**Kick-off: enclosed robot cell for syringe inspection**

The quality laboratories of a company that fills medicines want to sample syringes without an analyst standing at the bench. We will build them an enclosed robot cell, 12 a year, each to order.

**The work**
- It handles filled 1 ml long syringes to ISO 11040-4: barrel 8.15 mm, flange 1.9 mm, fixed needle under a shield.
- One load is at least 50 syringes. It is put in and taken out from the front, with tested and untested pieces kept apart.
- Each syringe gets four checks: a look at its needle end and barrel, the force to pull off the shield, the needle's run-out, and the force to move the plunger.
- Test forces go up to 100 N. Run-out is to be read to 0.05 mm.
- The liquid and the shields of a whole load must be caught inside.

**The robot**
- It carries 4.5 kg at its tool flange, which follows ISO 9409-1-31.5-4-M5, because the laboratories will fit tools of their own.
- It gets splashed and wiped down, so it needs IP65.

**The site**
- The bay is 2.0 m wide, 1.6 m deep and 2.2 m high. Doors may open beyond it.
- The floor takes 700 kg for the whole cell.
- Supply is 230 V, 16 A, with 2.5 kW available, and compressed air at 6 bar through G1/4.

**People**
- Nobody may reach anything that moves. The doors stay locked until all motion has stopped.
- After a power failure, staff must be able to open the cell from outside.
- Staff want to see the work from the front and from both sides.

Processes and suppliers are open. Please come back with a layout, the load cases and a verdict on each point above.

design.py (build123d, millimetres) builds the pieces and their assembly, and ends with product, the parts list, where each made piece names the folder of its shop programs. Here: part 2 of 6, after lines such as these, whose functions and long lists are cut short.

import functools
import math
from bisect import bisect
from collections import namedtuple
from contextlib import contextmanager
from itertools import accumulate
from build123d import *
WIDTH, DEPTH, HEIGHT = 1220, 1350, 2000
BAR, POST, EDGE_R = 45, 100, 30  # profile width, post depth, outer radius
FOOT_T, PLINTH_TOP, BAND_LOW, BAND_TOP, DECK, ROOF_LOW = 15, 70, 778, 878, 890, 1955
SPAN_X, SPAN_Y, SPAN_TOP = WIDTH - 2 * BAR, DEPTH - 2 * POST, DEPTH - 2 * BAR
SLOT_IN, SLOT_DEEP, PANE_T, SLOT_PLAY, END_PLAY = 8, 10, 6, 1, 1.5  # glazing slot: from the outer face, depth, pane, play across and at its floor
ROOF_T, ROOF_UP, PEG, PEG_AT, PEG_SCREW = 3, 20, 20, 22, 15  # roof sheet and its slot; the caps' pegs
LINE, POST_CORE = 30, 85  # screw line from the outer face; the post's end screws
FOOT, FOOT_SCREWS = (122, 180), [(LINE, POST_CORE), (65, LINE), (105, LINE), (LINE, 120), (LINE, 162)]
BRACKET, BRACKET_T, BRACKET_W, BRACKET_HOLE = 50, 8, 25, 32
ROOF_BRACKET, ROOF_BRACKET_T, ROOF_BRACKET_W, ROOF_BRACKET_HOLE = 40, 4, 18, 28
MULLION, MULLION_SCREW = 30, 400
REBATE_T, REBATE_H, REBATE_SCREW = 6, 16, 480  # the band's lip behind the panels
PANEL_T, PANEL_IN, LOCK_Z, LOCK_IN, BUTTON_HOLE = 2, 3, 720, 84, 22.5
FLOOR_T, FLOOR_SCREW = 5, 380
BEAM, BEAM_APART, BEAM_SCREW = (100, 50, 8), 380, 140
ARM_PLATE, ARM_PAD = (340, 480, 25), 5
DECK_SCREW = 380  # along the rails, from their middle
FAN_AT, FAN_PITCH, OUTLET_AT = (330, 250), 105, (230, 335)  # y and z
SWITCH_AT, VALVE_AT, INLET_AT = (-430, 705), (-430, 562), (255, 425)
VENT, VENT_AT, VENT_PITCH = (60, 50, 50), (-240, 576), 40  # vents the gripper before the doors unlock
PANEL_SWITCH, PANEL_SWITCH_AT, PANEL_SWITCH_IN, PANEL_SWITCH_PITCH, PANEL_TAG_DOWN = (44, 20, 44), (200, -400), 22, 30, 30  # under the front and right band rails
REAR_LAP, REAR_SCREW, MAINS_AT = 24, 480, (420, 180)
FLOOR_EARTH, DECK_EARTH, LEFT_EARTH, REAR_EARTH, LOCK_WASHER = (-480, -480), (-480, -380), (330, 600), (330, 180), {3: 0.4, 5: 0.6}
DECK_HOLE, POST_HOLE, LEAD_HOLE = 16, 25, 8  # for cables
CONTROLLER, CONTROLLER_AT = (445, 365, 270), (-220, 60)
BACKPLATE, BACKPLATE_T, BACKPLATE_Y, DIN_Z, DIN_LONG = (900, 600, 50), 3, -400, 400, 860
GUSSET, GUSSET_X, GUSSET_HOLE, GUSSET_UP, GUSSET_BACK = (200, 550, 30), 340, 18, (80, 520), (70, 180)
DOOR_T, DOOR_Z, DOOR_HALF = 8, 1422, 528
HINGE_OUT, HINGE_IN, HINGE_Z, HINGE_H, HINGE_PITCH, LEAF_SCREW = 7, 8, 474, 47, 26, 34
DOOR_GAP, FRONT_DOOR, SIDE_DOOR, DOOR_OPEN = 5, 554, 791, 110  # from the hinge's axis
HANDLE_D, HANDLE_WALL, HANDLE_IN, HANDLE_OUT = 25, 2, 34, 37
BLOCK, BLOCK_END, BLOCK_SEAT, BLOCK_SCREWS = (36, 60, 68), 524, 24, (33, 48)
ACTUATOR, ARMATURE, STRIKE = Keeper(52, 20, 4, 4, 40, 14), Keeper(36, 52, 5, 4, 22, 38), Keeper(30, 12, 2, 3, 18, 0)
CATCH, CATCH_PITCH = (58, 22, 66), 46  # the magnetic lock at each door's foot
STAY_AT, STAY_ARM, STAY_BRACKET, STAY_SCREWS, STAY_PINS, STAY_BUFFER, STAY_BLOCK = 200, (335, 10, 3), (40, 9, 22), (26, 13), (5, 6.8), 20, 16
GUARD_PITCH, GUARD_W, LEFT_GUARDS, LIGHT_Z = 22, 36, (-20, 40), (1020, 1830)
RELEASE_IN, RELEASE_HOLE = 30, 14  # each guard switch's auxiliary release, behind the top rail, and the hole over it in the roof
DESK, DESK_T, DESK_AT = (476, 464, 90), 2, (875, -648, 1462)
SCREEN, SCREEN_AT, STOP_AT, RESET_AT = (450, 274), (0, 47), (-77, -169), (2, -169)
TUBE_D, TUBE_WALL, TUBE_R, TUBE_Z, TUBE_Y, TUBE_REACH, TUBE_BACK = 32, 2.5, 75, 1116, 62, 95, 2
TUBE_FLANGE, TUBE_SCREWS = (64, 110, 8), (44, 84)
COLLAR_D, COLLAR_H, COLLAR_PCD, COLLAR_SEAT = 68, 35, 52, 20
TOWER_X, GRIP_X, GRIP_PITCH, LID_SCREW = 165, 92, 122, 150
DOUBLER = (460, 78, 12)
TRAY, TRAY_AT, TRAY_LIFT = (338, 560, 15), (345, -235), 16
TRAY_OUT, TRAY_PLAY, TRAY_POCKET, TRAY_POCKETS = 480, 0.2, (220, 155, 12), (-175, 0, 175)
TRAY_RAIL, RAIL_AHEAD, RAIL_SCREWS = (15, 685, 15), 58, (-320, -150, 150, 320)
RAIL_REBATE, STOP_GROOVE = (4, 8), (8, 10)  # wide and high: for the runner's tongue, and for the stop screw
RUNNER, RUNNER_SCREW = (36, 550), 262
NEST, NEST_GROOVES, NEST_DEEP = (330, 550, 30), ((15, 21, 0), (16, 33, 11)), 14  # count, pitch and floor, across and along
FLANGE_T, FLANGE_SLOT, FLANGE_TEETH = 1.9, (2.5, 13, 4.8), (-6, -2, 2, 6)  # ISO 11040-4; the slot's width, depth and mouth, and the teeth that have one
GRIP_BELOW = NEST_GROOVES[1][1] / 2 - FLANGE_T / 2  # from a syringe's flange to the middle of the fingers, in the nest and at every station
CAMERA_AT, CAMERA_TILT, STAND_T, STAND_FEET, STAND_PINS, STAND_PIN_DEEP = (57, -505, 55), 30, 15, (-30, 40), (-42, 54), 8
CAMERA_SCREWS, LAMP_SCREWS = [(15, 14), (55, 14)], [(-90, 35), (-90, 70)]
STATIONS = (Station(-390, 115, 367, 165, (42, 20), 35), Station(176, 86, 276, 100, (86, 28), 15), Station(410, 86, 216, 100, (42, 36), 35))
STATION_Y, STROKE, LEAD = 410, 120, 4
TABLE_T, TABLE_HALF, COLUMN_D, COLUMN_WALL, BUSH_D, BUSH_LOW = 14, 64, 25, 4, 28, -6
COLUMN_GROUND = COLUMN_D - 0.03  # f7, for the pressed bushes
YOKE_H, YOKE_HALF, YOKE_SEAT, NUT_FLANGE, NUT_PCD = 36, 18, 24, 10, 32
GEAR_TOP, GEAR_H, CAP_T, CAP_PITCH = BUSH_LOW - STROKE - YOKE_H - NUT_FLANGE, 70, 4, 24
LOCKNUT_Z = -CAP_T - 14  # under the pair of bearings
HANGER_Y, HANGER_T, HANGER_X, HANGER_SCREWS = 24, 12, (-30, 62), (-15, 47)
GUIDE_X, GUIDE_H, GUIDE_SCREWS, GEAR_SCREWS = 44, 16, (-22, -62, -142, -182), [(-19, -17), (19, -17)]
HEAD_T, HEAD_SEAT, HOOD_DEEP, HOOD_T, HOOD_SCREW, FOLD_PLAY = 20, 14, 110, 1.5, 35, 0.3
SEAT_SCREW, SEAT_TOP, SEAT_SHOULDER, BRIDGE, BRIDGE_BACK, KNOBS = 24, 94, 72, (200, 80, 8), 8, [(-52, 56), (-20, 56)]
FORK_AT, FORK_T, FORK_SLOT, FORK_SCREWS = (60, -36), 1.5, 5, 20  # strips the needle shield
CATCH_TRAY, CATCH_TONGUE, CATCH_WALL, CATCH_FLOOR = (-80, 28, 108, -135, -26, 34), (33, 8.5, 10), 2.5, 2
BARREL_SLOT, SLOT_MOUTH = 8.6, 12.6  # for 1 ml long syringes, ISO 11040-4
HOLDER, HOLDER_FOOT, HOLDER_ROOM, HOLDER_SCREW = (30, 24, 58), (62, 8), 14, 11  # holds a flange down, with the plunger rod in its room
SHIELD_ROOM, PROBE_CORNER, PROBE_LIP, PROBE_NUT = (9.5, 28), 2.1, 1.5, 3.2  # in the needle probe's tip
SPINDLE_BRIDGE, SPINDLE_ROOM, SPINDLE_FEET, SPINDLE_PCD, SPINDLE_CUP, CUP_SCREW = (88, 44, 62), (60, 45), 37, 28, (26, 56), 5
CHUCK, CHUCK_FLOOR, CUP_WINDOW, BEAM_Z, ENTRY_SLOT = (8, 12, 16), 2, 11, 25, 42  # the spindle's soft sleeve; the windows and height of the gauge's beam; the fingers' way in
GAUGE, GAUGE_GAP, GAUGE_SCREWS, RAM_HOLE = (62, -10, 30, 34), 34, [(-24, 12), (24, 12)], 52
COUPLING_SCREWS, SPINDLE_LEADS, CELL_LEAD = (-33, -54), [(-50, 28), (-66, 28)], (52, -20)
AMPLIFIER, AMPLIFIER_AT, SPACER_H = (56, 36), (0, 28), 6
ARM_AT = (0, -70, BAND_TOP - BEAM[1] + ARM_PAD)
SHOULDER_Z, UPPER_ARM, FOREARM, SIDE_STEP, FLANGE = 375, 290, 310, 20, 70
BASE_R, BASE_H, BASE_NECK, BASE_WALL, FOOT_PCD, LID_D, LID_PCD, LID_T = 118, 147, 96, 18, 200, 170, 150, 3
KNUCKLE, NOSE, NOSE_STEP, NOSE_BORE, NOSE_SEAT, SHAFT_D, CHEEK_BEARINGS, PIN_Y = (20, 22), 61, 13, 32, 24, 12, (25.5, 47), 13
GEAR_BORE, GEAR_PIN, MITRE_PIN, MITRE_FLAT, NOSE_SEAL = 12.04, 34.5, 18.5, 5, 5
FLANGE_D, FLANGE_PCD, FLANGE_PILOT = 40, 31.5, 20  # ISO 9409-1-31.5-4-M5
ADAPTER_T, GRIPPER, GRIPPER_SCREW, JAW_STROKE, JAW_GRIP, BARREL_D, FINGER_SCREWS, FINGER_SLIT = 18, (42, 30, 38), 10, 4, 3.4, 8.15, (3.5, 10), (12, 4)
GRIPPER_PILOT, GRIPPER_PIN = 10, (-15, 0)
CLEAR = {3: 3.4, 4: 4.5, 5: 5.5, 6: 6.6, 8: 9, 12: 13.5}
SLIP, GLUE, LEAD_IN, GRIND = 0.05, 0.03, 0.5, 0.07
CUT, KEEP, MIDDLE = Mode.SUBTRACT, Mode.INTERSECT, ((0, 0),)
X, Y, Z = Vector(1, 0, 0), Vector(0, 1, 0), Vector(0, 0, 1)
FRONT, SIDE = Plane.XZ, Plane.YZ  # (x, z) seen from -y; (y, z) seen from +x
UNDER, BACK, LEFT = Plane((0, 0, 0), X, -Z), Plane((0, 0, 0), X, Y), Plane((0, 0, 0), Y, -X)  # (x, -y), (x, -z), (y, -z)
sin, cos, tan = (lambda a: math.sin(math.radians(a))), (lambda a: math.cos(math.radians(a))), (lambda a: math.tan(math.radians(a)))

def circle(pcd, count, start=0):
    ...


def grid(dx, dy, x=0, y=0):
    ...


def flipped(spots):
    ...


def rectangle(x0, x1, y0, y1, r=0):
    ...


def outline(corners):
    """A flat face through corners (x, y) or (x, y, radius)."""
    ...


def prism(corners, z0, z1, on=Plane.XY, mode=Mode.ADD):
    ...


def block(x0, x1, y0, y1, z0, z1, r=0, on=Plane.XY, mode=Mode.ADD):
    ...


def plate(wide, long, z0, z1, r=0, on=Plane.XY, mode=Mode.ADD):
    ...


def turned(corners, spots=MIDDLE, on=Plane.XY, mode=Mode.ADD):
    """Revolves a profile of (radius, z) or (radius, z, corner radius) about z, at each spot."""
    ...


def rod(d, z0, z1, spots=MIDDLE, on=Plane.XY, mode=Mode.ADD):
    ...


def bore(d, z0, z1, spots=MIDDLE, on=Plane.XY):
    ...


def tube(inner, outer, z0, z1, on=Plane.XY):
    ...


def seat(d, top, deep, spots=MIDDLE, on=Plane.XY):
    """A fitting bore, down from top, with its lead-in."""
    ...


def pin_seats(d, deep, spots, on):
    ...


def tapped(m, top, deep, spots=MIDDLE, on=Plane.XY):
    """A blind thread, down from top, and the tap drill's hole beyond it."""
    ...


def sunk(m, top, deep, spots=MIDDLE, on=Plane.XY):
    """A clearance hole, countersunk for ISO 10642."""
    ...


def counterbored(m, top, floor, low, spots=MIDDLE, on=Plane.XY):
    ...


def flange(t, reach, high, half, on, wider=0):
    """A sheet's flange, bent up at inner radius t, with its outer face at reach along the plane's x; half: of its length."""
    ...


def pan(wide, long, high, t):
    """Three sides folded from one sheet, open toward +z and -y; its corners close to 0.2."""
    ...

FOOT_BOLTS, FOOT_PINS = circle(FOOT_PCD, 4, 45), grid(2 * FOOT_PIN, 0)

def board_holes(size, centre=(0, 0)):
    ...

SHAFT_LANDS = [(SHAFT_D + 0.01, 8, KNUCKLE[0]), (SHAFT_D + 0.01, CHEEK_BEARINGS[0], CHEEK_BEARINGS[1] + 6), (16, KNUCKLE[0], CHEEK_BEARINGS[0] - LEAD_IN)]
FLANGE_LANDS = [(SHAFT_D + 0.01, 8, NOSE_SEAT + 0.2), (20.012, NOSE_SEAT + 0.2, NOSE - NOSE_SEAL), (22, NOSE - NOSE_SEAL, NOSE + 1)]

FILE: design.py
def make_wrist_shaft(pinned, stock=0):
    """Carries a ring gear in the cheek, behind a seal; its inner end drives the knuckle (pinned) or a mitre gear."""
    (r, _, land), end, c = (d / 2 + stock for d, _, _ in SHAFT_LANDS), SHAFT_LANDS[1][2], 0.4 + stock
    with BuildPart() as part:
        turned([(0, 8), (r - c, 8), (r, 8 + c), (r, KNUCKLE[0]), (land, KNUCKLE[0]), (land, SHAFT_LANDS[2][2] - stock), (7.5, CHEEK_BEARINGS[0]), (r, CHEEK_BEARINGS[0]), (r, end - c), (r - c, end), (0, end)])
        bore(3, -10, 10, [(0, GEAR_PIN)], FRONT)
        if pinned:
            bore(4, -10, 10, [(0, PIN_Y)], FRONT)
        else:
            block(MITRE_FLAT, 8, -8, 8, 8, KNUCKLE[0] - 2, mode=CUT)
    return part.part


def make_knuckle():
    half, r = KNUCKLE
    with BuildPart() as part:
        prism([(-r, -r, r), (NOSE - NOSE_STEP, -r), (NOSE - NOSE_STEP, r), (-r, r, r)], -half, half, FRONT)
        rod(FLANGE_D - 1, 0, NOSE, on=SIDE)
        seat(NOSE_BORE + GLUE, NOSE, NOSE - NOSE_SEAT, on=SIDE)
        bore(27, 6.5, NOSE_SEAT, on=SIDE)
        seat(26 + GLUE, half, half - 5, on=FRONT)
        seat(SHAFT_D, half, half - 7, on=BACK)
        bore(4, -r, r, [(0, PIN_Y)])
    return part.part


def make_tool_flange(stock=0):
    (s, r, land), c, shoulder = (d / 2 + stock for d, _, _ in FLANGE_LANDS), 0.4, NOSE - NOSE_SEAL
    with BuildPart() as part:
        turned([(0, 8), (s - c - stock, 8), (s, 8 + c + stock), (s, NOSE_SEAT + 0.2), (r - c - stock, NOSE_SEAT + 0.2), (r, NOSE_SEAT + 0.2 + c + stock), (r, shoulder),
                (land - c - stock, shoulder), (land, shoulder + c + stock), (land, NOSE + 1), (FLANGE_D / 2, NOSE + 1), (FLANGE_D / 2, FLANGE - c), (FLANGE_D / 2 - c, FLANGE), (0, FLANGE)])
        seat(FLANGE_PILOT, FLANGE, 4)
        bore(5, NOSE + 1, FLANGE, circle(FLANGE_PCD, 4, 45) + circle(FLANGE_PCD, 1))
        bore(3, -10, 10, [(0, MITRE_PIN)], FRONT)
    return part.part


def make_bearing_spacer():
    with BuildPart() as part:
        tube(20.2, 23.5, NOSE_SEAT + 7, NOSE - NOSE_SEAL - 7)
    return part.part


def make_tool_adapter():
    r, boss = (FLANGE_PILOT - SLIP) / 2, (GRIPPER_PILOT - SLIP) / 2
    with BuildPart() as part:
        turned([(0, -3), (r - LEAD_IN, -3), (r, LEAD_IN - 3), (r, 0), (22, 0), (22, ADAPTER_T), (boss, ADAPTER_T), (boss, ADAPTER_T + 2), (boss - LEAD_IN, ADAPTER_T + 2.5), (0, ADAPTER_T + 2.5)])
        counterbored(5, ADAPTER_T, 6, 0, circle(FLANGE_PCD, 4, 45))
        bore(5, 0, ADAPTER_T, circle(FLANGE_PCD, 1))
        bore(3, ADAPTER_T - 10, ADAPTER_T, [GRIPPER_PIN])
        tapped(4, ADAPTER_T, 8, grid(0, 2 * GRIPPER_SCREW))
    return part.part


def make_finger():
    """Twin plates with a 90 degree notch, drawn open; x runs out from the gripper's face. They open 1.4 clear of the barrel, meet it 0.6 before the jaws' stop, and clear its neighbours."""
    apex, tip, x = BARREL_D / 2 / sin(45) + JAW_GRIP, JAW_STROKE + 1.5, 36
    with BuildPart() as part:
        prism([(0.5, 12), (18, 12, 2), (24, tip), (x - apex + tip, tip), (x, apex, 1.5), (x + apex - tip, tip), (x + 4.5, tip), (x + 6, tip + 1.5), (x + 6, 9.5), (x + 1, 14.5), (17, 14.5, 2), (13.5, 17), (0.5, 17)], -5, 5)
        block(16, x + 9, 0, FINGER_SLIT[0], -FINGER_SLIT[1] / 2, FINGER_SLIT[1] / 2, mode=CUT)
        bore(CLEAR[3], 12, 17, [(s, 0) for s in FINGER_SCREWS], BACK)
    return part.part


# ---------------------------------------------------------------- frame
SLOT = SLOT_IN + PANE_T + SLOT_PLAY
HINGE_HOLES = [DOOR_Z + a * HINGE_Z + b * HINGE_PITCH / 2 for a in (-1, 1) for b in (-1, 1)]
# Sections as (outline, voids). Rails: (depth from the outer face, height). Posts: (along the front, along the side).
PLINTH_H, BAND_H = PLINTH_TOP - FOOT_T, BAND_TOP - BAND_LOW
POST_HOLES = (BAND_LOW - 120, ROOF_LOW - 25, BAND_LOW - 170)  # for the operator panel's cables, and the guard switches' in and out
PANEL_SLOT = PANEL_IN - SLOT_PLAY / 2, PANEL_IN + PANEL_T + SLOT_PLAY / 2
PLINTH_SECTION = ([(0, 0), (BAR, 0), (BAR, PLINTH_H), (PANEL_SLOT[1], PLINTH_H), (PANEL_SLOT[1], PLINTH_H - 6), (PANEL_SLOT[0], PLINTH_H - 6), (PANEL_SLOT[0], PLINTH_H), (0, PLINTH_H)],
                  [rectangle(6, BAR - 6, 11, PLINTH_H - 11, 3)])
REBATE_IN = PANEL_IN + PANEL_T
REBATE_SCREWS = [(x, -REBATE_H / 2 - 1) for x in (-REBATE_SCREW, 0, REBATE_SCREW)]
BAND_SECTION = ([(0, 0), (REBATE_IN, 0), (REBATE_IN, -REBATE_H), (REBATE_IN + REBATE_T, -REBATE_H), (REBATE_IN + REBATE_T, 0), (13, 0), (13, 7), (17, 7), (17, 0),
                 (BAR, 0), (BAR, BAND_H), (SLOT, BAND_H), (SLOT, BAND_H - SLOT_DEEP), (SLOT_IN, BAND_H - SLOT_DEEP), (SLOT_IN, BAND_H), (0, BAND_H)],
                [rectangle(6, BAR - 9, 12, BAND_H - 14, 3)])
TOP_SECTION = ([(0, 0), (SLOT_IN, 0), (SLOT_IN, SLOT_DEEP), (SLOT, SLOT_DEEP), (SLOT, 0), (BAR, 0), (BAR, ROOF_UP), (BAR - SLOT_DEEP, ROOF_UP),
                (BAR - SLOT_DEEP, ROOF_UP + ROOF_T + SLOT_PLAY), (BAR, ROOF_UP + ROOF_T + SLOT_PLAY), (BAR, BAR), (0, BAR, EDGE_R)],
               [rectangle(PEG_AT - PEG / 2, PEG_AT + PEG / 2, PEG_AT - PEG / 2, PEG_AT + PEG / 2, PEG / 2)])


def post_section(hand):
    shell = [(0, 0, EDGE_R), (BAR, 0), (BAR, SLOT_IN), (BAR - SLOT_DEEP, SLOT_IN), (BAR - SLOT_DEEP, SLOT), (BAR, SLOT), (BAR, POST), (SLOT, POST),
             (SLOT, POST - SLOT_DEEP), (SLOT_IN, POST - SLOT_DEEP), (SLOT_IN, POST), (0, POST)]
    return [(hand * p[0], *p[1:]) for p in shell], [rectangle(hand * 8, hand * (BAR - 8), 19, POST_CORE - 8, 4)]


def profile(section, z0, z1, on):
    prism(section[0], z0, z1, on)
    for void in section[1]:
        prism(void, z0, z1, on, CUT)


def make_post(hand, front, door=False, desk=False):
    """The outer corner is the origin; hand 1 lies toward +x."""
    inner, outer = (SIDE, LEFT)[::hand]
    across = lambda plane, y, zs: [(y, z if plane is SIDE else -z) for z in zs]
    bracket = BAND_LOW - BRACKET_HOLE
    with BuildPart() as part:
        profile(post_section(hand), FOOT_T, ROOF_LOW, Plane.XY)
        tapped(8, -FOOT_T, 18, [(hand * LINE, -POST_CORE)], UNDER)
        tapped(6, ROOF_LOW, 17, [(hand * LINE, POST_CORE)])
        bore(8, BAR - 9, BAR, across(inner, LINE, [bracket]), inner)
        tapped(8, POST, 14, [(hand * LINE, -bracket)], BACK)
        if front:
            bore(5, BAR - 9, BAR, across(inner, LINE, HINGE_HOLES), inner)
        if front or door:
            tapped(5, POST, 11, [(hand * LINE, -z) for z in (LIGHT_Z if front else HINGE_HOLES)], BACK)
        if desk:
            heights = [z for _, z in grid(0, TUBE_SCREWS[1], 0, TUBE_Z)]
            bore(6, -9, 0, across(outer, TUBE_Y - TUBE_SCREWS[0] / 2, heights), outer)
            tapped(6, 0, 12, across(outer, TUBE_Y + TUBE_SCREWS[0] / 2, heights), outer)
            bore(POST_HOLE, -9, 0, across(outer, TUBE_Y, [TUBE_Z]), outer)
            bore(POST_HOLE, BAR - 9, BAR, across(inner, TUBE_Y, POST_HOLES), inner)
    return part.part


def make_plinth_rail(span, rear=False):
    """Rails run along x about their middle; y is the depth from the outer face."""
    corner = BAR if span == SPAN_X else POST
    with BuildPart() as part:
        profile(PLINTH_SECTION, -span / 2, span / 2, SIDE)
        bore(8, 0, 12, [(side * (span / 2 + corner - max(p)), LINE) for p in FOOT_SCREWS[1:] if (p[0] > p[1]) == (span == SPAN_X) for side in (1, -1)])
        bore(5, PLINTH_H - 12, PLINTH_H, grid(2 * FLOOR_SCREW, 0, 0, LINE))
        if rear:
            bore(5, -7, 0, grid(2 * REAR_SCREW, 0, 0, PLINTH_H - REAR_LAP + 8), FRONT)
    return part.part


def make_band_rail(span, hand=0, rear=False):
    """hand: 1 on the right side, -1 on the left, where the beams meet it."""
    with BuildPart() as part:
        profile(BAND_SECTION, -span / 2, span / 2, SIDE)
        bore(8, 0, 13, grid(span - 2 * BRACKET_HOLE, 0, 0, LINE))
        bore(6, BAND_H - 15, BAND_H, grid(2 * DECK_SCREW, 0, 0, LINE))
        if hand:
            bore(8, BAR - 10, BAR, grid(BEAM_APART, 0, hand * ARM_AT[1], BRACKET_HOLE + BEAM[1] - BAND_H), BACK)
        if rear:
            bore(5, -7, 0, grid(2 * REAR_SCREW, 0, 0, REAR_LAP - 6), FRONT)
        elif hand < 0:
            bore(5, -REBATE_IN - REBATE_T, -REBATE_IN, REBATE_SCREWS, FRONT)
        else:
            bore(6, -REBATE_IN - REBATE_T, -REBATE_IN, REBATE_SCREWS[1:2], FRONT)  # the panel's ejector
            bore(4, 0, 13, grid(PANEL_SWITCH_PITCH, 0, PANEL_SWITCH_AT[hand], PANEL_SWITCH_IN))
    return part.part


def peg_screws(span):
    return grid(span - 2 * PEG_SCREW, 0, 0, PEG_AT)


def make_top_rail(span, guards=(), mullion=False, stays=()):
    with BuildPart() as part:
        profile(TOP_SECTION, -span / 2, span / 2, SIDE)
        bore(5, 0, PEG_AT, peg_screws(span))
        if span == SPAN_TOP:
            sunk(6, BAR, BAR, grid(DEPTH - 2 * POST_CORE, 0, 0, LINE) + [(MULLION_Y, LINE)] * mullion)
        tapped(5, BAR, 9, grid(span - 2 * ROOF_BRACKET_HOLE, 0, 0, -ROOF_UP / 2), BACK)
        if guards:
            tapped(5, BAR, 10, [p for x in guards for p in grid(GUARD_PITCH, 0, x, -7)], BACK)
        if stays:
            bore(CLEAR[4], SLOT, BAR, [(x, -SLOT_DEEP / 2) for x in stays], BACK)
    return part.part


def make_corner_cap():
    r = PEG / 2 - 0.3
    with BuildPart() as part:
        plate(2 * BAR, 2 * BAR, -BAR, BAR)
        fillet(part.edges(), EDGE_R)
        block(-BAR, 0, -BAR, 0, 0, BAR, mode=KEEP)
        for plane, spot in ((SIDE, (PEG_AT - BAR, PEG_AT)), (BACK, (PEG_AT - BAR, -PEG_AT))):
            turned([(0, -1), (r, -1), (r, 29), (r - 1, 30), (0, 30)], [spot], plane)
        bore(CLEAR[5], 0, 25, [(PEG_SCREW, PEG_AT - BAR), (PEG_AT - BAR, PEG_SCREW)])  # a set screw enters each peg as a pin
    return part.part


def make_foot_plate(hand):
    w, d = FOOT
    with BuildPart() as part:
        prism([(0, 0, EDGE_R), (hand * w, 0, 4), (hand * w, d, 60), (0, d, 4)], 0, FOOT_T)
        sunk(8, 0, FOOT_T, [(hand * x, -y) for x, y in FOOT_SCREWS], UNDER)
    return part.part


def make_corner_bracket(leg=BRACKET, t=BRACKET_T, wide=BRACKET_W, hole=BRACKET_HOLE, m=8):
    with BuildPart() as part:
        prism([(0, 0), (leg, 0), (leg, t), (t, t), (t, leg), (0, leg)], -wide / 2, wide / 2, SIDE)
        bore(CLEAR[m], 0, t, [(0, hole)])
        bore(CLEAR[m], 0, t, [(0, -hole)], BACK)
    return part.part


def make_roof_bracket():
    return make_corner_bracket(ROOF_BRACKET, ROOF_BRACKET_T, ROOF_BRACKET_W, ROOF_BRACKET_HOLE, 5)


def make_mullion():
    """Backs the right pane's free edge, which lies on y = 0; z is the height above the floor."""
    line = LINE - SLOT_IN - PANE_T
    with BuildPart() as part:
        block(-MULLION / 2, MULLION / 2, 0, MULLION, DECK, ROOF_LOW)
        tapped(6, ROOF_LOW, 17, [(0, line)])
        tapped(6, -DECK, 15, [(0, -line)], UNDER)
        tapped(5, 0, 9, [(0, PANE_LOW + PANE_H / 2 + z) for z in MULLION_SCREWS], FRONT)
    return part.part


def make_cross_beam():
    w, h, t = BEAM
    with BuildPart() as part:
        plate(w, h, -SPAN_X / 2, SPAN_X / 2, 2 * t, SIDE)
        plate(w - 2 * t, h - 2 * t, -SPAN_X / 2, SPAN_X / 2, t, SIDE, CUT)
        bore(8, -h / 2, 0, grid(SPAN_X - 2 * BRACKET_HOLE, 0) + grid(2 * BEAM_SCREW, 50))
        bore(6, 0, h / 2, grid(2 * BEAM_SCREW - 40, 0))
    return part.part


ARM_PLATE_SCREWS = [p for side in (1, -1) for p in grid(2 * BEAM_SCREW, 50, 0, side * BEAM_APART / 2)]


def make_arm_plate():
    with BuildPart() as part:
        plate(*ARM_PLATE[:2], -ARM_PLATE[2], 0, 10)
        rod(2 * BASE_R + 4, 0, ARM_PAD)
        bore(LID_D + 4, -ARM_PLATE[2], ARM_PAD)  # the harness sleeve hangs through it
        bore(CLEAR[12], -ARM_PLATE[2], ARM_PAD, FOOT_BOLTS)
        seat(8, ARM_PAD, ARM_PAD + ARM_PLATE[2], FOOT_PINS)
        bore(CLEAR[8], -ARM_PLATE[2], 0, ARM_PLATE_SCREWS)
    return part.part


def notched(inset, notch_x, notch_y):
    """A plate in the frame, with the posts' corners cut out."""
    a, b, x, y = WIDTH / 2 - inset, DEPTH / 2 - inset, WIDTH / 2 - notch_x, DEPTH / 2 - notch_y
    half = [(a, -y), (a, y), (x, y), (x, b), (-x, b), (-x, y)]
    return half + [(-x, -y) for x, y in half]


def table_screws(s):
    return grid(2 * s.half + 30, 2 * TABLE_HALF - 20)


def table_pins(s):
    return [(side * (s.half - 5), side * (TABLE_HALF - 10)) for side in (1, -1)]


RIM_SCREWS = lambda along: grid(2 * along, DEPTH - 2 * LINE) + grid(WIDTH - 2 * LINE, 2 * along)
DECK_SCREWS = RIM_SCREWS(DECK_SCREW) + grid(2 * BEAM_SCREW - 40, BEAM_APART, 0, ARM_AT[1])
TRAY_CENTRES = grid(2 * TRAY_AT[0], 0, 0, TRAY_AT[1])
RAIL_X, RAIL_HOLE = (TRAY[0] - TRAY_RAIL[0]) / 2, RAIL_REBATE[0] / 2
RUNNER_X = TRAY[0] / 2 - TRAY_RAIL[0] - TRAY_PLAY - RUNNER[0] / 2
RAIL_HOLES = [p for y in RAIL_SCREWS for p in grid(2 * (RAIL_X + RAIL_HOLE), 0, 0, y - RAIL_AHEAD)]
STOP_SCREWS = grid(2 * RUNNER_X, 0, 0, 1 - TRAY_OUT / 2)
SENSOR_Y = TRAY[1] / 2 + STRIKE.t + 10
SENSOR_CENTRES = [(x, y + SENSOR_Y) for x, y in TRAY_CENTRES]
STAND_SCREWS, STAND_DOWELS = ([(x, CAMERA_AT[1] + STAND_T / 2) for x in row] for row in (STAND_FEET, STAND_PINS))
DECK_CABLES = [(x + 45, y) for x, y in SENSOR_CENTRES] + [(15, CAMERA_AT[1] - 50)] + grid(WIDTH - 2 * BAR - 40, 0, 0, POST + 25 - DEPTH / 2)

HINGE_X, HINGE_Y = SPAN_X / 2 - HINGE_IN, SPAN_Y / 2 - HINGE_IN
FRONT_GUARD, SIDE_GUARD = HINGE_X - FRONT_DOOR + HANDLE_IN, HINGE_Y - SIDE_DOOR + HANDLE_IN
CATCH_IN = DOOR_T + BLOCK[1] + ARMATURE.t + CATCH[1] / 2
CATCHES, RELEASES = (grid(2 * FRONT_GUARD, 0, 0, depth - DEPTH / 2) + [(WIDTH / 2 - depth, SIDE_GUARD)] for depth in (CATCH_IN, BAR + RELEASE_IN))
CATCH_SCREWS = [p for centre in CATCHES[:2] for p in grid(CATCH_PITCH, 0, *centre)] + grid(0, CATCH_PITCH, *CATCHES[2])
# From a hinge's axis: the line of the top rail's slot, in which the stay's far pin runs, and how far along it that pin is when the door is open
STAY_LINE = HINGE_OUT + (SLOT_IN + SLOT) / 2
STAY_OPEN = STAY_AT * cos(DOOR_OPEN) + STAY_LINE * sin(DOOR_OPEN) + math.sqrt(STAY_ARM[0] ** 2 - (STAY_AT * sin(DOOR_OPEN) + STAY_LINE * (1 - cos(DOOR_OPEN))) ** 2)
STAY_STOP = STAY_OPEN - STAY_PINS[1] / 2 - STAY_BUFFER - STAY_BLOCK / 2
STAY_STOPS, STAY_UP = [(STAY_STOP - HINGE_X, HINGE_X - STAY_STOP), (HINGE_Y - STAY_STOP,)], ROOF_LOW - DOOR_Z - DOOR_HALF
PANE_IN, PANE_LOW = SLOT_DEEP - END_PLAY, BAND_TOP - SLOT_DEEP
REAR_WALL, LEFT_PANE, PANE_H = SPAN_X + 2 * PANE_IN, SPAN_Y + 2 * PANE_IN, ROOF_LOW + PANE_IN - PANE_LOW
RIGHT_PANE = SPAN_Y + PANE_IN - HINGE_IN - SIDE_DOOR - DOOR_GAP
MULLION_Y, MULLION_SCREWS = RIGHT_PANE - PANE_IN - SPAN_Y / 2 - MULLION / 2, (-MULLION_SCREW, 0, MULLION_SCREW)


def make_deck():
    t, x, y = DECK - BAND_TOP, WIDTH / 2 - SLOT - 0.5, DEPTH / 2 - SLOT - 0.5
    with BuildPart() as part:
        prism(notched(2, BAR + 1, POST + 1), 0, t)
        for edges in ((-WIDTH, -x, -y, y), (-x, x, y, DEPTH), (x, WIDTH, -y, RIGHT_PANE - PANE_IN - SPAN_Y / 2 + 1)):  # the panes pass it into the band's slot
            block(*edges, 0, t, mode=CUT)
        bore(2 * BASE_R + 4, 0, t, [ARM_AT[:2]])
        for s in STATIONS:
            block(s.x - s.half - 22, s.x + s.half + 22, STATION_Y - 42, STATION_Y + 42, 0, t, 8, mode=CUT)
        bore(DECK_HOLE, 0, t, DECK_CABLES + CATCHES)
        tapped(5, 0, 8, flipped([DECK_EARTH]), UNDER)
        sunk(6, t, t, DECK_SCREWS)
        bore(6, 0, t, [(s.x + x, STATION_Y + y) for s in STATIONS for x, y in table_screws(s)])
        seat(6, t, t, [(s.x + x, STATION_Y + y) for s in STATIONS for x, y in table_pins(s)])
        seat(5, t, t, STAND_DOWELS)
        sunk(6, 0, t, [(WIDTH / 2 - LINE, -MULLION_Y)], UNDER)
        bore(6, 0, t, [(x + u, y + v) for x, y in TRAY_CENTRES for u, v in STOP_SCREWS])
        bore(4, 0, t, [(x + u, y + v) for x, y in TRAY_CENTRES for u, v in RAIL_HOLES] + [p for c in SENSOR_CENTRES for p in grid(30, 0, *c)] + CATCH_SCREWS)
        bore(CLEAR[6], 0, t, STAND_SCREWS)
    return part.part


CONTROLLER_SCREWS = grid(CONTROLLER[0] + 24, CONTROLLER[1] - 80)
BACKPLATE_SCREWS = [(x, BACKPLATE_Y - BACKPLATE[2] + 20) for x in (-380, 0, 380)]
GUSSET_FEET = [p for y in GUSSET_BACK for p in grid(2 * GUSSET_X, 0, 0, BACKPLATE_Y + y)]


def make_floor():
    with BuildPart() as part:
        prism(notched(10, BAR + 1, POST + 1), 0, FLOOR_T)
        bore(CLEAR[5], 0, FLOOR_T, RIM_SCREWS(FLOOR_SCREW))
        bore(5, 0, FLOOR_T, [(x + CONTROLLER_AT[0], y + CONTROLLER_AT[1]) for x, y in CONTROLLER_SCREWS] + BACKPLATE_SCREWS + GUSSET_FEET + [FLOOR_EARTH])
    return part.part


def make_backplate():
    """Lies flat, its foot bent up at x = 0."""
    (w, h, foot), t = BACKPLATE, BACKPLATE_T
    with BuildPart() as part:
        block(-h, -2 * t, -w / 2, w / 2, 0, t)
        flange(t, 0, foot, w / 2, FRONT)
        bore(CLEAR[5], -t, 0, [(x, BACKPLATE_Y - y) for x, y in BACKPLATE_SCREWS], SIDE)
        bore(CLEAR[5], 0, t, grid(0, DIN_LONG - 30, -DIN_Z, 0) + [p for z in GUSSET_UP for p in grid(0, 2 * GUSSET_X, -z, 0)])
    return part.part


def make_gusset():
    """Braces the backplate, on x = 0, to the floor, on y = 0."""
    (deep, high, wide), t, start = GUSSET, BACKPLATE_T, 40
    with BuildPart() as part:
        prism([(2 * t, start), (start, 2 * t), (deep, 2 * t), (deep, wide), (wide, high), (2 * t, high)], 0, t)
        flange(t, 0, wide, (high - start) / 2, Plane((0, (high + start) / 2, 0), -X, Y))
        flange(t, 0, wide, (deep - start) / 2, Plane(((deep + start) / 2, 0, 0), -Y, -X))
        bore(5, 0, t, [(y, GUSSET_HOLE) for y in GUSSET_UP], SIDE)
        bore(CLEAR[5], -t, 0, [(x, GUSSET_HOLE) for x in GUSSET_BACK], FRONT)
    return part.part


def make_panel(span, side=0):
    """Lies flat as seen from outside, y being the height above the floor; side: 1 right, -1 left. The left one carries the mains switch, and is screwed on."""
    with BuildPart() as part:
        block((SLOT_PLAY - span) / 2, (span - SLOT_PLAY) / 2, PLINTH_TOP - 6, BAND_LOW - END_PLAY, -PANEL_T, 0, 2)
        fittings = {0: [], 1: [INLET_AT], -1: [SWITCH_AT, VALVE_AT]}[side]
        bore(BUTTON_HOLE, -PANEL_T, 0, grid(span - 2 * LOCK_IN, 0, 0, LOCK_Z) * (side >= 0) + [(side * y, z) for y, z in fittings])
        if side:
            y, z = OUTLET_AT if side > 0 else FAN_AT
            with BuildSketch(Plane.XY.offset(-PANEL_T)):
                with Locations((side * y, z)), GridLocations(0, 11, 1, 8):
                    SlotOverall(88, 4)
            extrude(amount=PANEL_T, mode=CUT)
        if side < 0:
            bore(CLEAR[4], -PANEL_T, 0, grid(FAN_PITCH, FAN_PITCH, -FAN_AT[0], FAN_AT[1]) + grid(VENT_PITCH, 0, -VENT_AT[0], VENT_AT[1]))
            bore(CLEAR[6], -PANEL_T, 0, [(x, BAND_LOW + z) for x, z in REBATE_SCREWS])
    return part.part


REAR_SCREWS = [(x, z) for x in (-REAR_SCREW, REAR_SCREW) for z in (PLINTH_TOP - REAR_LAP + 8, BAND_LOW + REAR_LAP - 6)]


def make_rear_panel():
    """Screwed onto the rails from outside."""
    with BuildPart() as part:
        block(-SPAN_X / 2, SPAN_X / 2, PLINTH_TOP - REAR_LAP, BAND_LOW + REAR_LAP + 2, 0, PANEL_T, 2)
        bore(CLEAR[6], 0, PANEL_T, REAR_SCREWS)
        bore(BUTTON_HOLE, 0, PANEL_T, [MAINS_AT])
    return part.part


def make_pane(long, notch=0, mullion=False):
    """notch: at the upper corners, for the corner caps."""
    with BuildPart() as part:
        plate(long, PANE_H, 0, PANE_T)
        for x, _ in grid(long, 0) if notch else ():
            block(x - notch, x + notch, PANE_H / 2 - notch, PANE_H / 2 + notch, 0, PANE_T, 4.5, mode=CUT)
        if mullion:
            bore(CLEAR[6], 0, PANE_T, [((long - MULLION) / 2, z) for z in MULLION_SCREWS])
    return part.part


def make_roof():
    with BuildPart() as part:
        prism(notched(BAR - PANE_IN, BAR + 1, BAR + 1), 0, ROOF_T)
        bore(RELEASE_HOLE, 0, ROOF_T, RELEASES)
    return part.part

# ---------------------------------------------------------------- doors
def make_door(wide):
    """Lies flat as seen from outside, with the hinges' axis on x = 0."""
    with BuildPart() as part:
        block(-wide, -DOOR_GAP, -DOOR_HALF, DOOR_HALF, -DOOR_T, 0, 3)
        hinges = [p for side in (1, -1) for p in grid(0, HINGE_PITCH, -LEAF_SCREW, side * HINGE_Z)]
        blocks = [(HANDLE_IN - wide, side * (BLOCK_END - BLOCK[2] + s)) for side in (1, -1) for s in BLOCK_SCREWS]
        bore(CLEAR[6], -DOOR_T, 0, hinges + blocks + grid(STAY_SCREWS[0], 0, -STAY_AT, DOOR_HALF - STAY_SCREWS[1]))
    return part.part


def make_bar_block(keeper=None):
    """y = 0 lies on the pane; the bar enters at z = 0. The inner ones take the screws' heads, and a keeper."""
    w, d, h = BLOCK
    w = 60 if keeper is ACTUATOR else w
    with BuildPart() as part:
        block(-w / 2, w / 2, 0, d, -h, 0, 3)
        seat(HANDLE_D + 0.1, 0, BLOCK_SEAT, [(0, HANDLE_OUT)])
        if keeper:
            counterbored(5, d, 32, 0, [(0, s) for s in BLOCK_SCREWS], BACK)
            tapped(keeper.m, d, 2 * keeper.m + 1, grid(keeper.pitch, 0, 0, keeper.at), BACK)
        else:
            tapped(5, 0, 11, [(0, -s) for s in BLOCK_SCREWS], FRONT)
    return part.part


BAR_HALF = BLOCK_END - BLOCK[2] + BLOCK_SEAT - 0.2


def make_door_bar():
    with BuildPart() as part:
        tube(HANDLE_D - 2 * HANDLE_WALL, HANDLE_D, -BAR_HALF, BAR_HALF)
    return part.part


# ---------------------------------------------------------------- operator panel; the housing's face lies on z = 0, y is down, z into it
COLLAR_AT = (WIDTH / 2 + TUBE_REACH - DESK_AT[0], TUBE_Y - DEPTH / 2 - DESK_AT[1])
TUBE_RISE = DESK_AT[2] - DESK[1] / 2 - COLLAR_H + COLLAR_SEAT - TUBE_Z
LID_DEEP, LID_SHEET, SCREEN_SCREWS = 22, 3, grid(SCREEN[0] - 100, SCREEN[1] - 12)
# On the housing's underside: x, and the depth behind its face as -y
DESK_HOLE, COLLAR_SCREWS = [(COLLAR_AT[0], -COLLAR_AT[1])], [(COLLAR_AT[0] + a, b - COLLAR_AT[1]) for a, b in circle(COLLAR_PCD, 4, 45)]
GRIP_SCREWS = grid(GRIP_PITCH, 0, GRIP_X, -20)


def make_desk_housing():
    """Face, top and bottom; the two sides are welded in all along, and close the box."""
    w, h, d = DESK
    sx, sy = SCREEN_AT
    with BuildPart() as part:
        plate(w - 2 * DESK_T, h - 4 * DESK_T, 0, DESK_T)
        for turn in (90, 270):
            flange(DESK_T, h / 2, d, w / 2 - DESK_T, Plane(Rot(0, 0, turn) * FRONT.location))
        block(sx - SCREEN[0] / 2 + 12, sx + SCREEN[0] / 2 - 12, -sy - SCREEN[1] / 2 + 12, -sy + SCREEN[1] / 2 - 12, 0, DESK_T, 3, mode=CUT)
        bore(BUTTON_HOLE, 0, DESK_T, flipped([STOP_AT, RESET_AT]))
        bore(CLEAR[4], 0, DESK_T, [(sx + a, b - sy) for a, b in SCREEN_SCREWS])
        bore(BUTTON_HOLE, 0, h, [(TOWER_X, d / 2)], FRONT)
        bore(POST_HOLE, 0, h, DESK_HOLE, BACK)
        bore(CLEAR[5], 0, h, COLLAR_SCREWS + GRIP_SCREWS, BACK)
    return part.part


def make_desk_side():
    _, h, d = DESK
    with BuildPart() as part:
        prism([(-h / 2, 0, 2 * DESK_T), (h / 2, 0, 2 * DESK_T), (h / 2, d), (-h / 2, d)], 0, DESK_T)
        bore(CLEAR[3], 0, DESK_T, grid(2 * LID_SCREW, 0, 0, d - 14))
    return part.part


def make_desk_doubler():
    """Lies in the housing's bottom, and takes its weight and a leaning hand to the collar."""
    w, d, t = DOUBLER
    with BuildPart() as part:
        block(-w / 2, w / 2, -5 - d, -5, 0, t, 3)
        bore(POST_HOLE, 0, t, DESK_HOLE)
        bore(CLEAR[5], 0, t, COLLAR_SCREWS)
        bore(5, 0, t, GRIP_SCREWS)
    return part.part


def make_desk_lid():
    w, h, t = DESK[0] - 2 * DESK_T - 2 * FOLD_PLAY, DESK[1] - 2 * DESK_T - 1, LID_SHEET
    with BuildPart() as part:
        plate(w - 4 * t, h, 0, t)
        for turn in (0, 180):
            flange(t, w / 2, LID_DEEP, h / 2, Plane(Rot(0, 0, turn) * FRONT.location))
        bore(3, -w, w, grid(2 * LID_SCREW, 0, 0, 14), SIDE)
    return part.part


def make_support_tube():
    with BuildPart() as part:
        with BuildLine():
            path = FilletPolyline((TUBE_BACK, 0, 0), (TUBE_REACH, 0, 0), (TUBE_REACH, 0, TUBE_RISE), radius=TUBE_R)
        with BuildSketch(SIDE.offset(TUBE_BACK)):
            Circle(TUBE_D / 2)
            Circle(TUBE_D / 2 - TUBE_WALL, mode=CUT)
        sweep(path=path)
    return part.part


def make_tube_flange():
    with BuildPart() as part:
        plate(*TUBE_FLANGE[:2], 0, TUBE_FLANGE[2], 8)
        bore(TUBE_D + 0.3, 0, TUBE_FLANGE[2])
        bore(CLEAR[6] + 0.4, 0, TUBE_FLANGE[2], grid(*TUBE_SCREWS))
    return part.part


def make_tube_collar():
    r, b = COLLAR_D / 2, TUBE_D / 2
    with BuildPart() as part:
        turned([(b - TUBE_WALL, 0), (r, 0), (r, 3 - COLLAR_H), (r - 3, -COLLAR_H), (b + 0.15, -COLLAR_H), (b + 0.15, COLLAR_SEAT - COLLAR_H), (b - TUBE_WALL, COLLAR_SEAT - COLLAR_H)])
        tapped(5, 0, 13, circle(COLLAR_PCD, 4, 45))
    return part.part


# ---------------------------------------------------------------- trays and camera
TRAY_SCREWS = grid(2 * RUNNER_X, 2 * RUNNER_SCREW)
TRAY_HOLLOWS = [rectangle(-TRAY_POCKET[0] / 2, TRAY_POCKET[0] / 2, y - TRAY_POCKET[1] / 2, y + TRAY_POCKET[1] / 2, 12) for y in TRAY_POCKETS]
STOP_RUN = TRAY_OUT / 2 + STOP_GROOVE[0] / 2


def make_tray_carrier():
    with BuildPart() as part:
        plate(*TRAY[:2], 0, TRAY[2], 4)
        bore(CLEAR[5], 0, TRAY[2], TRAY_SCREWS)
        for hollow in TRAY_HOLLOWS:
            prism(hollow, TRAY[2] - TRAY_POCKET[2], TRAY[2], mode=CUT)
        tapped(5, TRAY[1] / 2, 12, grid(GRIP_PITCH, 0, 0, TRAY[2] / 2), FRONT)
        tapped(STRIKE.m, TRAY[1] / 2, 7, grid(STRIKE.pitch, 0, 0, -TRAY[2] / 2), BACK)
    return part.part


def grooves(count, pitch, floor):
    return [(k - (count - 1) / 2) * pitch for k in range(count)]


def flange_slots():
    return [k * NEST_GROOVES[1][1] for k in FLANGE_TEETH]


def make_nest():
    """Syringes lie in the long grooves; the cross grooves let the fingers in, and a slot across every fourth tooth places the flanges."""
    h, flank, (slot, deep, mouth) = NEST[2], NEST_DEEP * tan(30), FLANGE_SLOT
    lead = (mouth - slot) / 2 / tan(30)
    with BuildPart() as part:
        for size, other, rows, plane, mode in ((NEST[0], NEST[1], NEST_GROOVES[0], FRONT, Mode.ADD), (NEST[1], NEST[0], NEST_GROOVES[1], SIDE, KEEP)):
            half = rows[2] / 2
            teeth = [p for x in grooves(*rows) for p in ((x - half - flank, h), *grid(rows[2], 0, x, h - NEST_DEEP), (x + half + flank, h))]
            prism([(-size / 2, 0), (-size / 2, h), *teeth, (size / 2, h), (size / 2, 0)], -other / 2, other / 2, plane, mode)
        for y in flange_slots():
            side = [(mouth / 2, h), (slot / 2, h - lead), (slot / 2, h - deep)]
            prism([(y + u, z) for u, z in side] + [(y - u, z) for u, z in side[::-1]], -NEST[0] / 2, NEST[0] / 2, SIDE, CUT)
        tapped(5, 0, 13, TRAY_SCREWS, UNDER)
    return part.part


def stop_groove():
    half = STOP_GROOVE[0] / 2
    return outline(rectangle(-half, half, -STOP_RUN, STOP_RUN, half))


def make_tray_runner():
    """Its tongue runs under the rail's lip; a screw stands up from the deck in its groove, and stops the tray when it is out."""
    (wide, long), (lip, high) = RUNNER, RAIL_REBATE
    with BuildPart() as part:
        block(-wide / 2, wide / 2 + lip - TRAY_PLAY, -long / 2, long / 2, 0, TRAY_LIFT, 5)
        block(wide / 2, wide, -long, long, high - 0.3, TRAY_LIFT, mode=CUT)
        extrude(stop_groove(), STOP_GROOVE[1], dir=Z, mode=CUT)
        counterbored(5, 0, -6, -TRAY_LIFT, grid(0, 2 * RUNNER_SCREW), UNDER)
    return part.part


def make_tray_rail():
    """The tray lies toward -x."""
    wide, long, high = TRAY_RAIL
    with BuildPart() as part:
        plate(wide, long, 0, high)
        block(-wide, RAIL_REBATE[0] - wide / 2, -long, long, 0, RAIL_REBATE[1], mode=CUT)
        sunk(4, high, high, [(RAIL_HOLE, y) for y in RAIL_SCREWS])
    return part.part


def tilted(a, b):
    """From the camera's lower corner, along and across its axis, to x and height."""
    return CAMERA_AT[0] + a * cos(CAMERA_TILT) - b * sin(CAMERA_TILT), CAMERA_AT[2] + a * sin(CAMERA_TILT) + b * cos(CAMERA_TILT)


STAND_SEATS = [(x, STAND_T / 2) for x in STAND_PINS]


def make_camera_stand():
    with BuildPart() as part:
        prism([(-48, 0), (62, 0), (*tilted(45, -45), 3), (*tilted(45, -12), 6), (*tilted(68, -12), 3), (*tilted(68, 28), 5), (*tilted(-72, 28), 10), (*tilted(-72, 80), 5), (*tilted(-104, 80), 5), (-48, 28, 6)], 0, STAND_T)
        bore(CLEAR[5], 0, STAND_T, [tilted(*p) for p in CAMERA_SCREWS + LAMP_SCREWS])
        tapped(6, 0, 16, [(x, STAND_T / 2) for x in STAND_FEET], FRONT)
        pin_seats(5, STAND_PIN_DEEP, STAND_SEATS, FRONT)
    return part.part


# ---------------------------------------------------------------- test stations; the origin lies on the deck between the columns
MOTOR_SCREWS, CARRIAGE_SCREWS = circle(46, 2, 45), grid(25, 20)


def make_station_table(s):
    with BuildPart() as part:
        plate(2 * s.half + 58, 2 * TABLE_HALF, 0, TABLE_T, 6)
        seat(BUSH_D, TABLE_T, TABLE_T, grid(2 * s.half, 0))
        counterbored(6, TABLE_T, TABLE_T - 7, 0, table_screws(s) + [(x, HANGER_Y + HANGER_T / 2) for x in HANGER_SCREWS])
        pin_seats(6, TABLE_T, flipped(table_pins(s)), UNDER)
        bore(5, 0, TABLE_T, grid(2 * (SPINDLE_FEET if s is STATIONS[0] else SEAT_SCREW), 0))
        if s is STATIONS[0]:
            tapped(4, TABLE_HALF, 9, grid(140, 0, 0, TABLE_T / 2), FRONT)
            bore(LEAD_HOLE, 0, TABLE_T, SPINDLE_LEADS)
    return part.part


def make_hanger():
    """Lies flat as seen from the front, y being the height above the deck."""
    with BuildPart() as part:
        block(*HANGER_X, GEAR_TOP - GEAR_H, 0, -HANGER_T, 0)
        bore(3, -HANGER_T, 0, [(GUIDE_X, z) for z in GUIDE_SCREWS])
        bore(CLEAR[6], -HANGER_T, 0, [(x, GEAR_TOP + z) for x, z in GEAR_SCREWS])
        tapped(6, 0, 16, [(x, HANGER_T / 2) for x in HANGER_SCREWS], BACK)
    return part.part


def make_motor_block():
    with BuildPart() as part:
        block(-27, 27, -22, HANGER_Y, -GEAR_H, -CAP_T)
        seat(30.1, GEAR_H, GEAR_H + LOCKNUT_Z - 3, on=UNDER)  # pilot of a 40 mm servo flange
        seat(22 + GLUE, -CAP_T, -CAP_T - LOCKNUT_Z)
        bore(19, LOCKNUT_Z - 3, LOCKNUT_Z)
        tapped(4, -CAP_T, 9, grid(CAP_PITCH, CAP_PITCH))
        tapped(4, GEAR_H, 9, flipped(MOTOR_SCREWS), UNDER)
        tapped(6, HANGER_Y, 13, flipped(GEAR_SCREWS), BACK)
        bore(CLEAR[6], 0, 22, [(0, z) for z in COUPLING_SCREWS], FRONT)
    return part.part


def make_bearing_cap():
    """Clamps the outer rings, and takes the screw's pull when a probe presses."""
    with BuildPart() as part:
        plate(40, 40, -CAP_T, 0, 4)
        bore(19, -CAP_T, 0)
        sunk(4, 0, CAP_T, grid(CAP_PITCH, CAP_PITCH))
    return part.part


def make_yoke(half):
    face = HANGER_Y - GUIDE_H
    with BuildPart() as part:
        plate(2 * half + 38, 2 * YOKE_HALF, -YOKE_H, 0)
        block(GUIDE_X - 22, GUIDE_X + 22, face, 2 * YOKE_HALF, -YOKE_H, 0, 5, mode=CUT)
        seat(COLUMN_D, 0, YOKE_SEAT, grid(2 * half, 0))
        bore(12, -YOKE_H, 0, grid(2 * half, 0))
        seat(24.1, YOKE_H, YOKE_H, on=UNDER)
        tapped(4, YOKE_H, 10, grid(NUT_PCD, 0), UNDER)
        counterbored(3, YOKE_HALF, 4, -face, [(GUIDE_X + x, z - YOKE_H / 2) for x, z in CARRIAGE_SCREWS], FRONT)
        for end in (SIDE, LEFT):
            bore(6, half, half + 19, [(0, (-1 if end is SIDE else 1) * YOKE_SEAT / 2)], end)
    return part.part


def yoke_top(s):
    return BUSH_LOW - STROKE + s.raised


def column_length(s):
    return s.hood_z + 2 + HEAD_SEAT - yoke_top(s) + YOKE_SEAT


def make_column(s):
    with BuildPart() as part:
        tube(COLUMN_D - 2 * COLUMN_WALL, COLUMN_GROUND, 0, column_length(s))
    return part.part


def make_crosshead(half):
    reach = half + 21 - HOOD_T - FOLD_PLAY
    with BuildPart() as part:
        plate(2 * reach, HOOD_DEEP - 10, 0, HEAD_T)
        seat(COLUMN_D, 0, HEAD_SEAT, grid(2 * half, 0), UNDER)
        bore(12, 0, HEAD_T, grid(2 * half, 0))
        counterbored(6, HEAD_T, HEAD_T - 7, 0)
        bore(LEAD_HOLE, 0, HEAD_T, [CELL_LEAD])
        tapped(3, HEAD_T, 8, board_holes(AMPLIFIER, AMPLIFIER_AT))
        for end, up in ((SIDE, 1), (LEFT, -1)):
            bore(6, half, reach, [(0, up * HEAD_SEAT / 2)], end)
            tapped(4, reach, 9, grid(2 * HOOD_SCREW, 0, 0, up * HEAD_T / 2), end)
    return part.part


def make_hood(s):
    """Upside down, as it is folded; the back is welded in."""
    with BuildPart() as part:
        pan(2 * s.half + 42, HOOD_DEEP, s.hood_h, HOOD_T)
        block(2 * HOOD_T - s.half - 21, s.half + 21 - 2 * HOOD_T, HOOD_T - HOOD_DEEP / 2, 0, 0, HOOD_T)
        bore(CLEAR[4], -200, 200, grid(2 * HOOD_SCREW, 0, 0, s.hood_h - 2 - HEAD_T / 2), SIDE)
    return part.part


def make_hood_back(s):
    with BuildPart() as part:
        prism([(-s.half - 21, 0, 3), (s.half + 21, 0, 3), (s.half + 21, s.hood_h), (-s.half - 21, s.hood_h)], 0, HOOD_T)
    return part.part


PROBES = {"ram": [(24, 0), (24, -126), (20, -130)],
          "needle": [(6, 0), (6, -90), (15, -90), (15, -118), (8, -125), (8, -151.5), (7.5, -152)],
          "plunger": [(13, 0), (13, -18), (3, -26), (3, -34), (2.5, -34.5)]}


def make_probe(kind):
    with BuildPart() as part:
        turned([(0, 0), *PROBES[kind], (0, PROBES[kind][-1][1])])
        tapped(6, 0, 10)
    return part.part


def probe_slots():
    """Open toward the arm, as seen from there: the room for a needle shield, and under it the slot for the syringe's neck. Each is width, from and to."""
    (wide, high), tip = SHIELD_ROOM, PROBES["needle"][-1][1]
    return (wide, tip + PROBE_LIP, tip + PROBE_LIP + high), (FORK_SLOT, tip - FORK_SLOT, tip + PROBE_LIP + FORK_SLOT)


def make_needle_probe():
    """Its lips reach under the needle shield, and pull it off."""
    with BuildPart() as part:
        add(make_probe("needle"))
        for wide, low, high in probe_slots():
            block(-wide / 2, wide / 2, low, high, -wide / 2, 20, PROBE_CORNER, FRONT, CUT)
    return part.part


def make_syringe_seat():
    """A barrel hangs by its flange in the slot, which widens for the fingers and for the catch tray; two thumb screws take the clips of other formats."""
    half, grip, tongue = BARREL_SLOT / 2, SEAT_TOP - GRIP_BELOW, CATCH_TONGUE[0] / 2 + 0.5
    with BuildPart() as part:
        prism([(-65, 0), (65, 0), (65, SEAT_SHOULDER), (47, SEAT_SHOULDER, 6), (47, SEAT_TOP), (-47, SEAT_TOP), (-47, SEAT_SHOULDER, 6), (-65, SEAT_SHOULDER)], -20, 20, FRONT)
        block(-half, half, 0, SEAT_TOP, -9, 21, on=FRONT, mode=CUT)
        prism([(-SLOT_MOUTH / 2, -20), (SLOT_MOUTH / 2, -20), (0, SLOT_MOUTH / 2 - 20)], 0, SEAT_TOP, mode=CUT)  # lead-in
        block(-17, 17, grip - 7, grip + 7, -9, 21, 4.2, FRONT, CUT)
        block(-tongue, tongue, -10, CATCH_TONGUE[2] + 4.5, -9, 21, 4.2, FRONT, CUT)
        tapped(5, 20, 12, KNOBS, FRONT)
        tapped(3, SEAT_SHOULDER, 8, grid(0, FORK_SCREWS, FORK_AT[0], 0))
        counterbored(5, SEAT_TOP, 40, 0, grid(2 * SEAT_SCREW, 0))
    return part.part


def make_shield_fork():
    """The arm sets the neck between barrel and shield in its slot, and lifts."""
    (x, y), half, end = FORK_AT, FORK_SLOT / 2, FORK_AT[1] - 12
    with BuildPart() as part:
        prism([(x - 7, 16, 2), (x - 7, end, 1), (x - half - 2, end), (x - half, end + 4), (x - half, y + half, 2.4), (x + half, y + half, 2.4), (x + half, end + 4), (x + half + 2, end), (x + 7, end, 1), (x + 7, 16, 2)], 0, FORK_T)
        bore(CLEAR[3], 0, FORK_T, grid(0, FORK_SCREWS, x, 0))
    return part.part


def catch_outline(inset, right):
    """From the left wall to right, with the tongue."""
    (x0, _, _, y0, y1, _), half, end, r = CATCH_TRAY, CATCH_TONGUE[0] / 2 - inset, CATCH_TONGUE[1] - inset, 8 - inset
    return [(x0 + inset, y0 + inset, r), (right, y0 + inset, r), (right, y1 - inset, r), (half, y1 - inset, 5.2 + inset), (half, end, r),
            (-half, end, r), (-half, y1 - inset, 5.2 + inset), (x0 + inset, y1 - inset, r)]


def catch_hollows():
    """Outline, floor and top: the pan for liquid and its well, then the bin for shields and its well. Both wells hang in front of the table."""
    (x0, x1, x2, y0, y1, high), w, r = CATCH_TRAY, CATCH_WALL, 8 - CATCH_WALL
    edge, low = -TABLE_HALF - 0.5 - w, CATCH_FLOOR - TABLE_T
    return [(catch_outline(w, x1), CATCH_FLOOR, CATCH_TONGUE[2]), (rectangle(x0 + w, x1, y0 + w, edge, r), low, CATCH_FLOOR),
            (rectangle(x1 + 2 * w, x2 - w, y0 + w, y1 - w, r), CATCH_FLOOR, high), (rectangle(x1 + 2 * w, x2 - w, y0 + w, edge, r), low, CATCH_FLOOR)]


def make_catch_tray():
    """Its tongue lies under the needle, and drains into a well; pan and well hold 190 ml, three nests' liquid; the stripped shields drop into a bin of 300 ml, which takes two nests'."""
    _, x1, x2, y0, y1, high = CATCH_TRAY
    with BuildPart() as part:
        prism(catch_outline(0, x2), -TABLE_T, high)
        block(-200, x1 + CATCH_WALL, y0, 20, CATCH_TONGUE[2], high, mode=CUT)
        block(-200, 200, -TABLE_HALF - 0.5, 20, -TABLE_T, 0, mode=CUT)
        for corners, floor, top in catch_hollows():
            prism(corners, floor, top, mode=CUT)
    return part.part


def make_flange_holder():
    """A syringe stands needle up on its flange, with its plunger rod in the room below."""
    (wide, deep, high), (foot, t), back = HOLDER, HOLDER_FOOT, HOLDER_ROOM / 2
    with BuildPart() as part:
        prism([(-foot / 2, 0), (foot / 2, 0), (foot / 2, t), (wide / 2, t, 4.2), (wide / 2, high), (-wide / 2, high), (-wide / 2, t, 4.2), (-foot / 2, t)], -deep / 2, deep / 2, FRONT)
        block(-back, back, 3, high - 4, -back, deep, 4.2, FRONT, CUT)
        block(-BARREL_SLOT / 2, BARREL_SLOT / 2, high - 10, high, -back, deep, on=FRONT, mode=CUT)
        tapped(3, high, 8, grid(2 * HOLDER_SCREW, 0))
        bore(CLEAR[5], 0, t, grid(2 * SEAT_SCREW, 0))
    return part.part


def make_flange_fork():
    """On two spacers, over the flange: it takes the pull on the shield."""
    x, y, half, mouth = HOLDER[0] / 2, HOLDER[1] / 2, BARREL_SLOT / 2, SLOT_MOUTH / 2
    with BuildPart() as part:
        prism([(-x, y, 2), (-x, -y, 2), (-mouth, -y), (-half, 4 - y), (-half, half, half - 0.1), (half, half, half - 0.1), (half, 4 - y), (mouth, -y), (x, -y, 2), (x, y, 2)], 0, FORK_T)
        bore(CLEAR[3], 0, FORK_T, grid(2 * HOLDER_SCREW, 0))
    return part.part


def make_gauge_bridge():
    w, d, t = BRIDGE
    with BuildPart() as part:
        block(-w / 2, w / 2, 0, w, -d / 2, d / 2, 2 * t, FRONT.offset(-BRIDGE_BACK))
        block(t - w / 2, w / 2 - t, t, w - t, -d / 2, d / 2, t, FRONT.offset(-BRIDGE_BACK), CUT)
        bore(RAM_HOLE, w - t, w)
        block(-ENTRY_SLOT / 2, ENTRY_SLOT / 2, -d, 0, w - t, w, mode=CUT)  # syringe and fingers come in by it
        bore(LEAD_HOLE, 0, t, SPINDLE_LEADS)
        bore(CLEAR[5], 0, t, grid(2 * SPINDLE_FEET, 0))
    return part.part


def make_gauge_back():
    w, _, t = BRIDGE
    with BuildPart() as part:
        block(-w / 2, w / 2, 0, w, 0, HOOD_T, 2 * t)
    return part.part


APRON, APRON_BEND = (170, 110, 40), 32


def make_apron():
    """The sloping cover in front of the needle spindle; lies on its face, y being the height above the deck."""
    (w, h, slope), t, a = APRON, HOOD_T, APRON_BEND
    tip, knee = (h + slope * cos(a), slope * sin(a)), t * tan(a / 2)
    with BuildPart() as part:
        prism([(1, 0), (h, 0, 2 * t), tip, (tip[0] - t * sin(a), tip[1] + t * cos(a)), (h - knee, t, t), (1, t)], -w / 2, w / 2, SIDE)
        block(-50, 50, -10, 56, 0, t, 4, mode=CUT)
        bore(CLEAR[4], 0, t, grid(140, 0, 0, TABLE_T / 2))
    return part.part


def make_spindle_bridge():
    """The ram's force goes through the cup's bearing and these legs to the table; the gear motor hangs between them, and only turns the cup."""
    (wide, deep, high), (room, under) = SPINDLE_BRIDGE, SPINDLE_ROOM
    with BuildPart() as part:
        prism([(-wide / 2, 0), (-room / 2, 0), (-room / 2, under, 10.5), (room / 2, under, 10.5), (room / 2, 0), (wide / 2, 0), (wide / 2, high), (-wide / 2, high)], -deep / 2, deep / 2, FRONT)
        seat(35 + GLUE, high, 10)
        bore(31, high - 11, high - 10)
        bore(16.1, under, high - 11)  # the motor's pilot
        counterbored(3, high - 10, under + 2.5, under, grid(SPINDLE_PCD, 0))
        counterbored(5, high, 20, 0, grid(2 * SPINDLE_FEET, 0))
        tapped(3, high, 8, GAUGE_SCREWS)
    return part.part


def make_spindle_cup(windows=True):
    """Its shoulder, on z = 0, lies on the bearing's inner ring. A soft sleeve grips the barrel, and the bare needle hangs between four windows."""
    (d, h), r, (_, wide, deep), low = SPINDLE_CUP, (17 - GLUE) / 2, CHUCK, 16
    with BuildPart() as part:
        turned([(0, 10), (3.05, 10), (3.05, -10), (r - LEAD_IN, -10), (r, LEAD_IN - 10), (r, 0), (11, 0), (11, 1), (d / 2, 1), (d / 2, h),
                (wide / 2 + LEAD_IN, h), (wide / 2, h - LEAD_IN), (wide / 2, h - deep), (4.2, h - deep), (4.2, low), (0, low - 4.2 / tan(59))])
        bore(4, 0, d, [(0, CUP_SCREW)], FRONT)
        for side in (FRONT, SIDE) * windows:
            bore(CUP_WINDOW, -d, d, [(0, BEAM_Z)], side)
    return part.part


# ---------------------------------------------------------------- bought parts
def socket(m, top, deep):
    prism(circle(0.93 * m, 6), top - deep, top, mode=CUT)
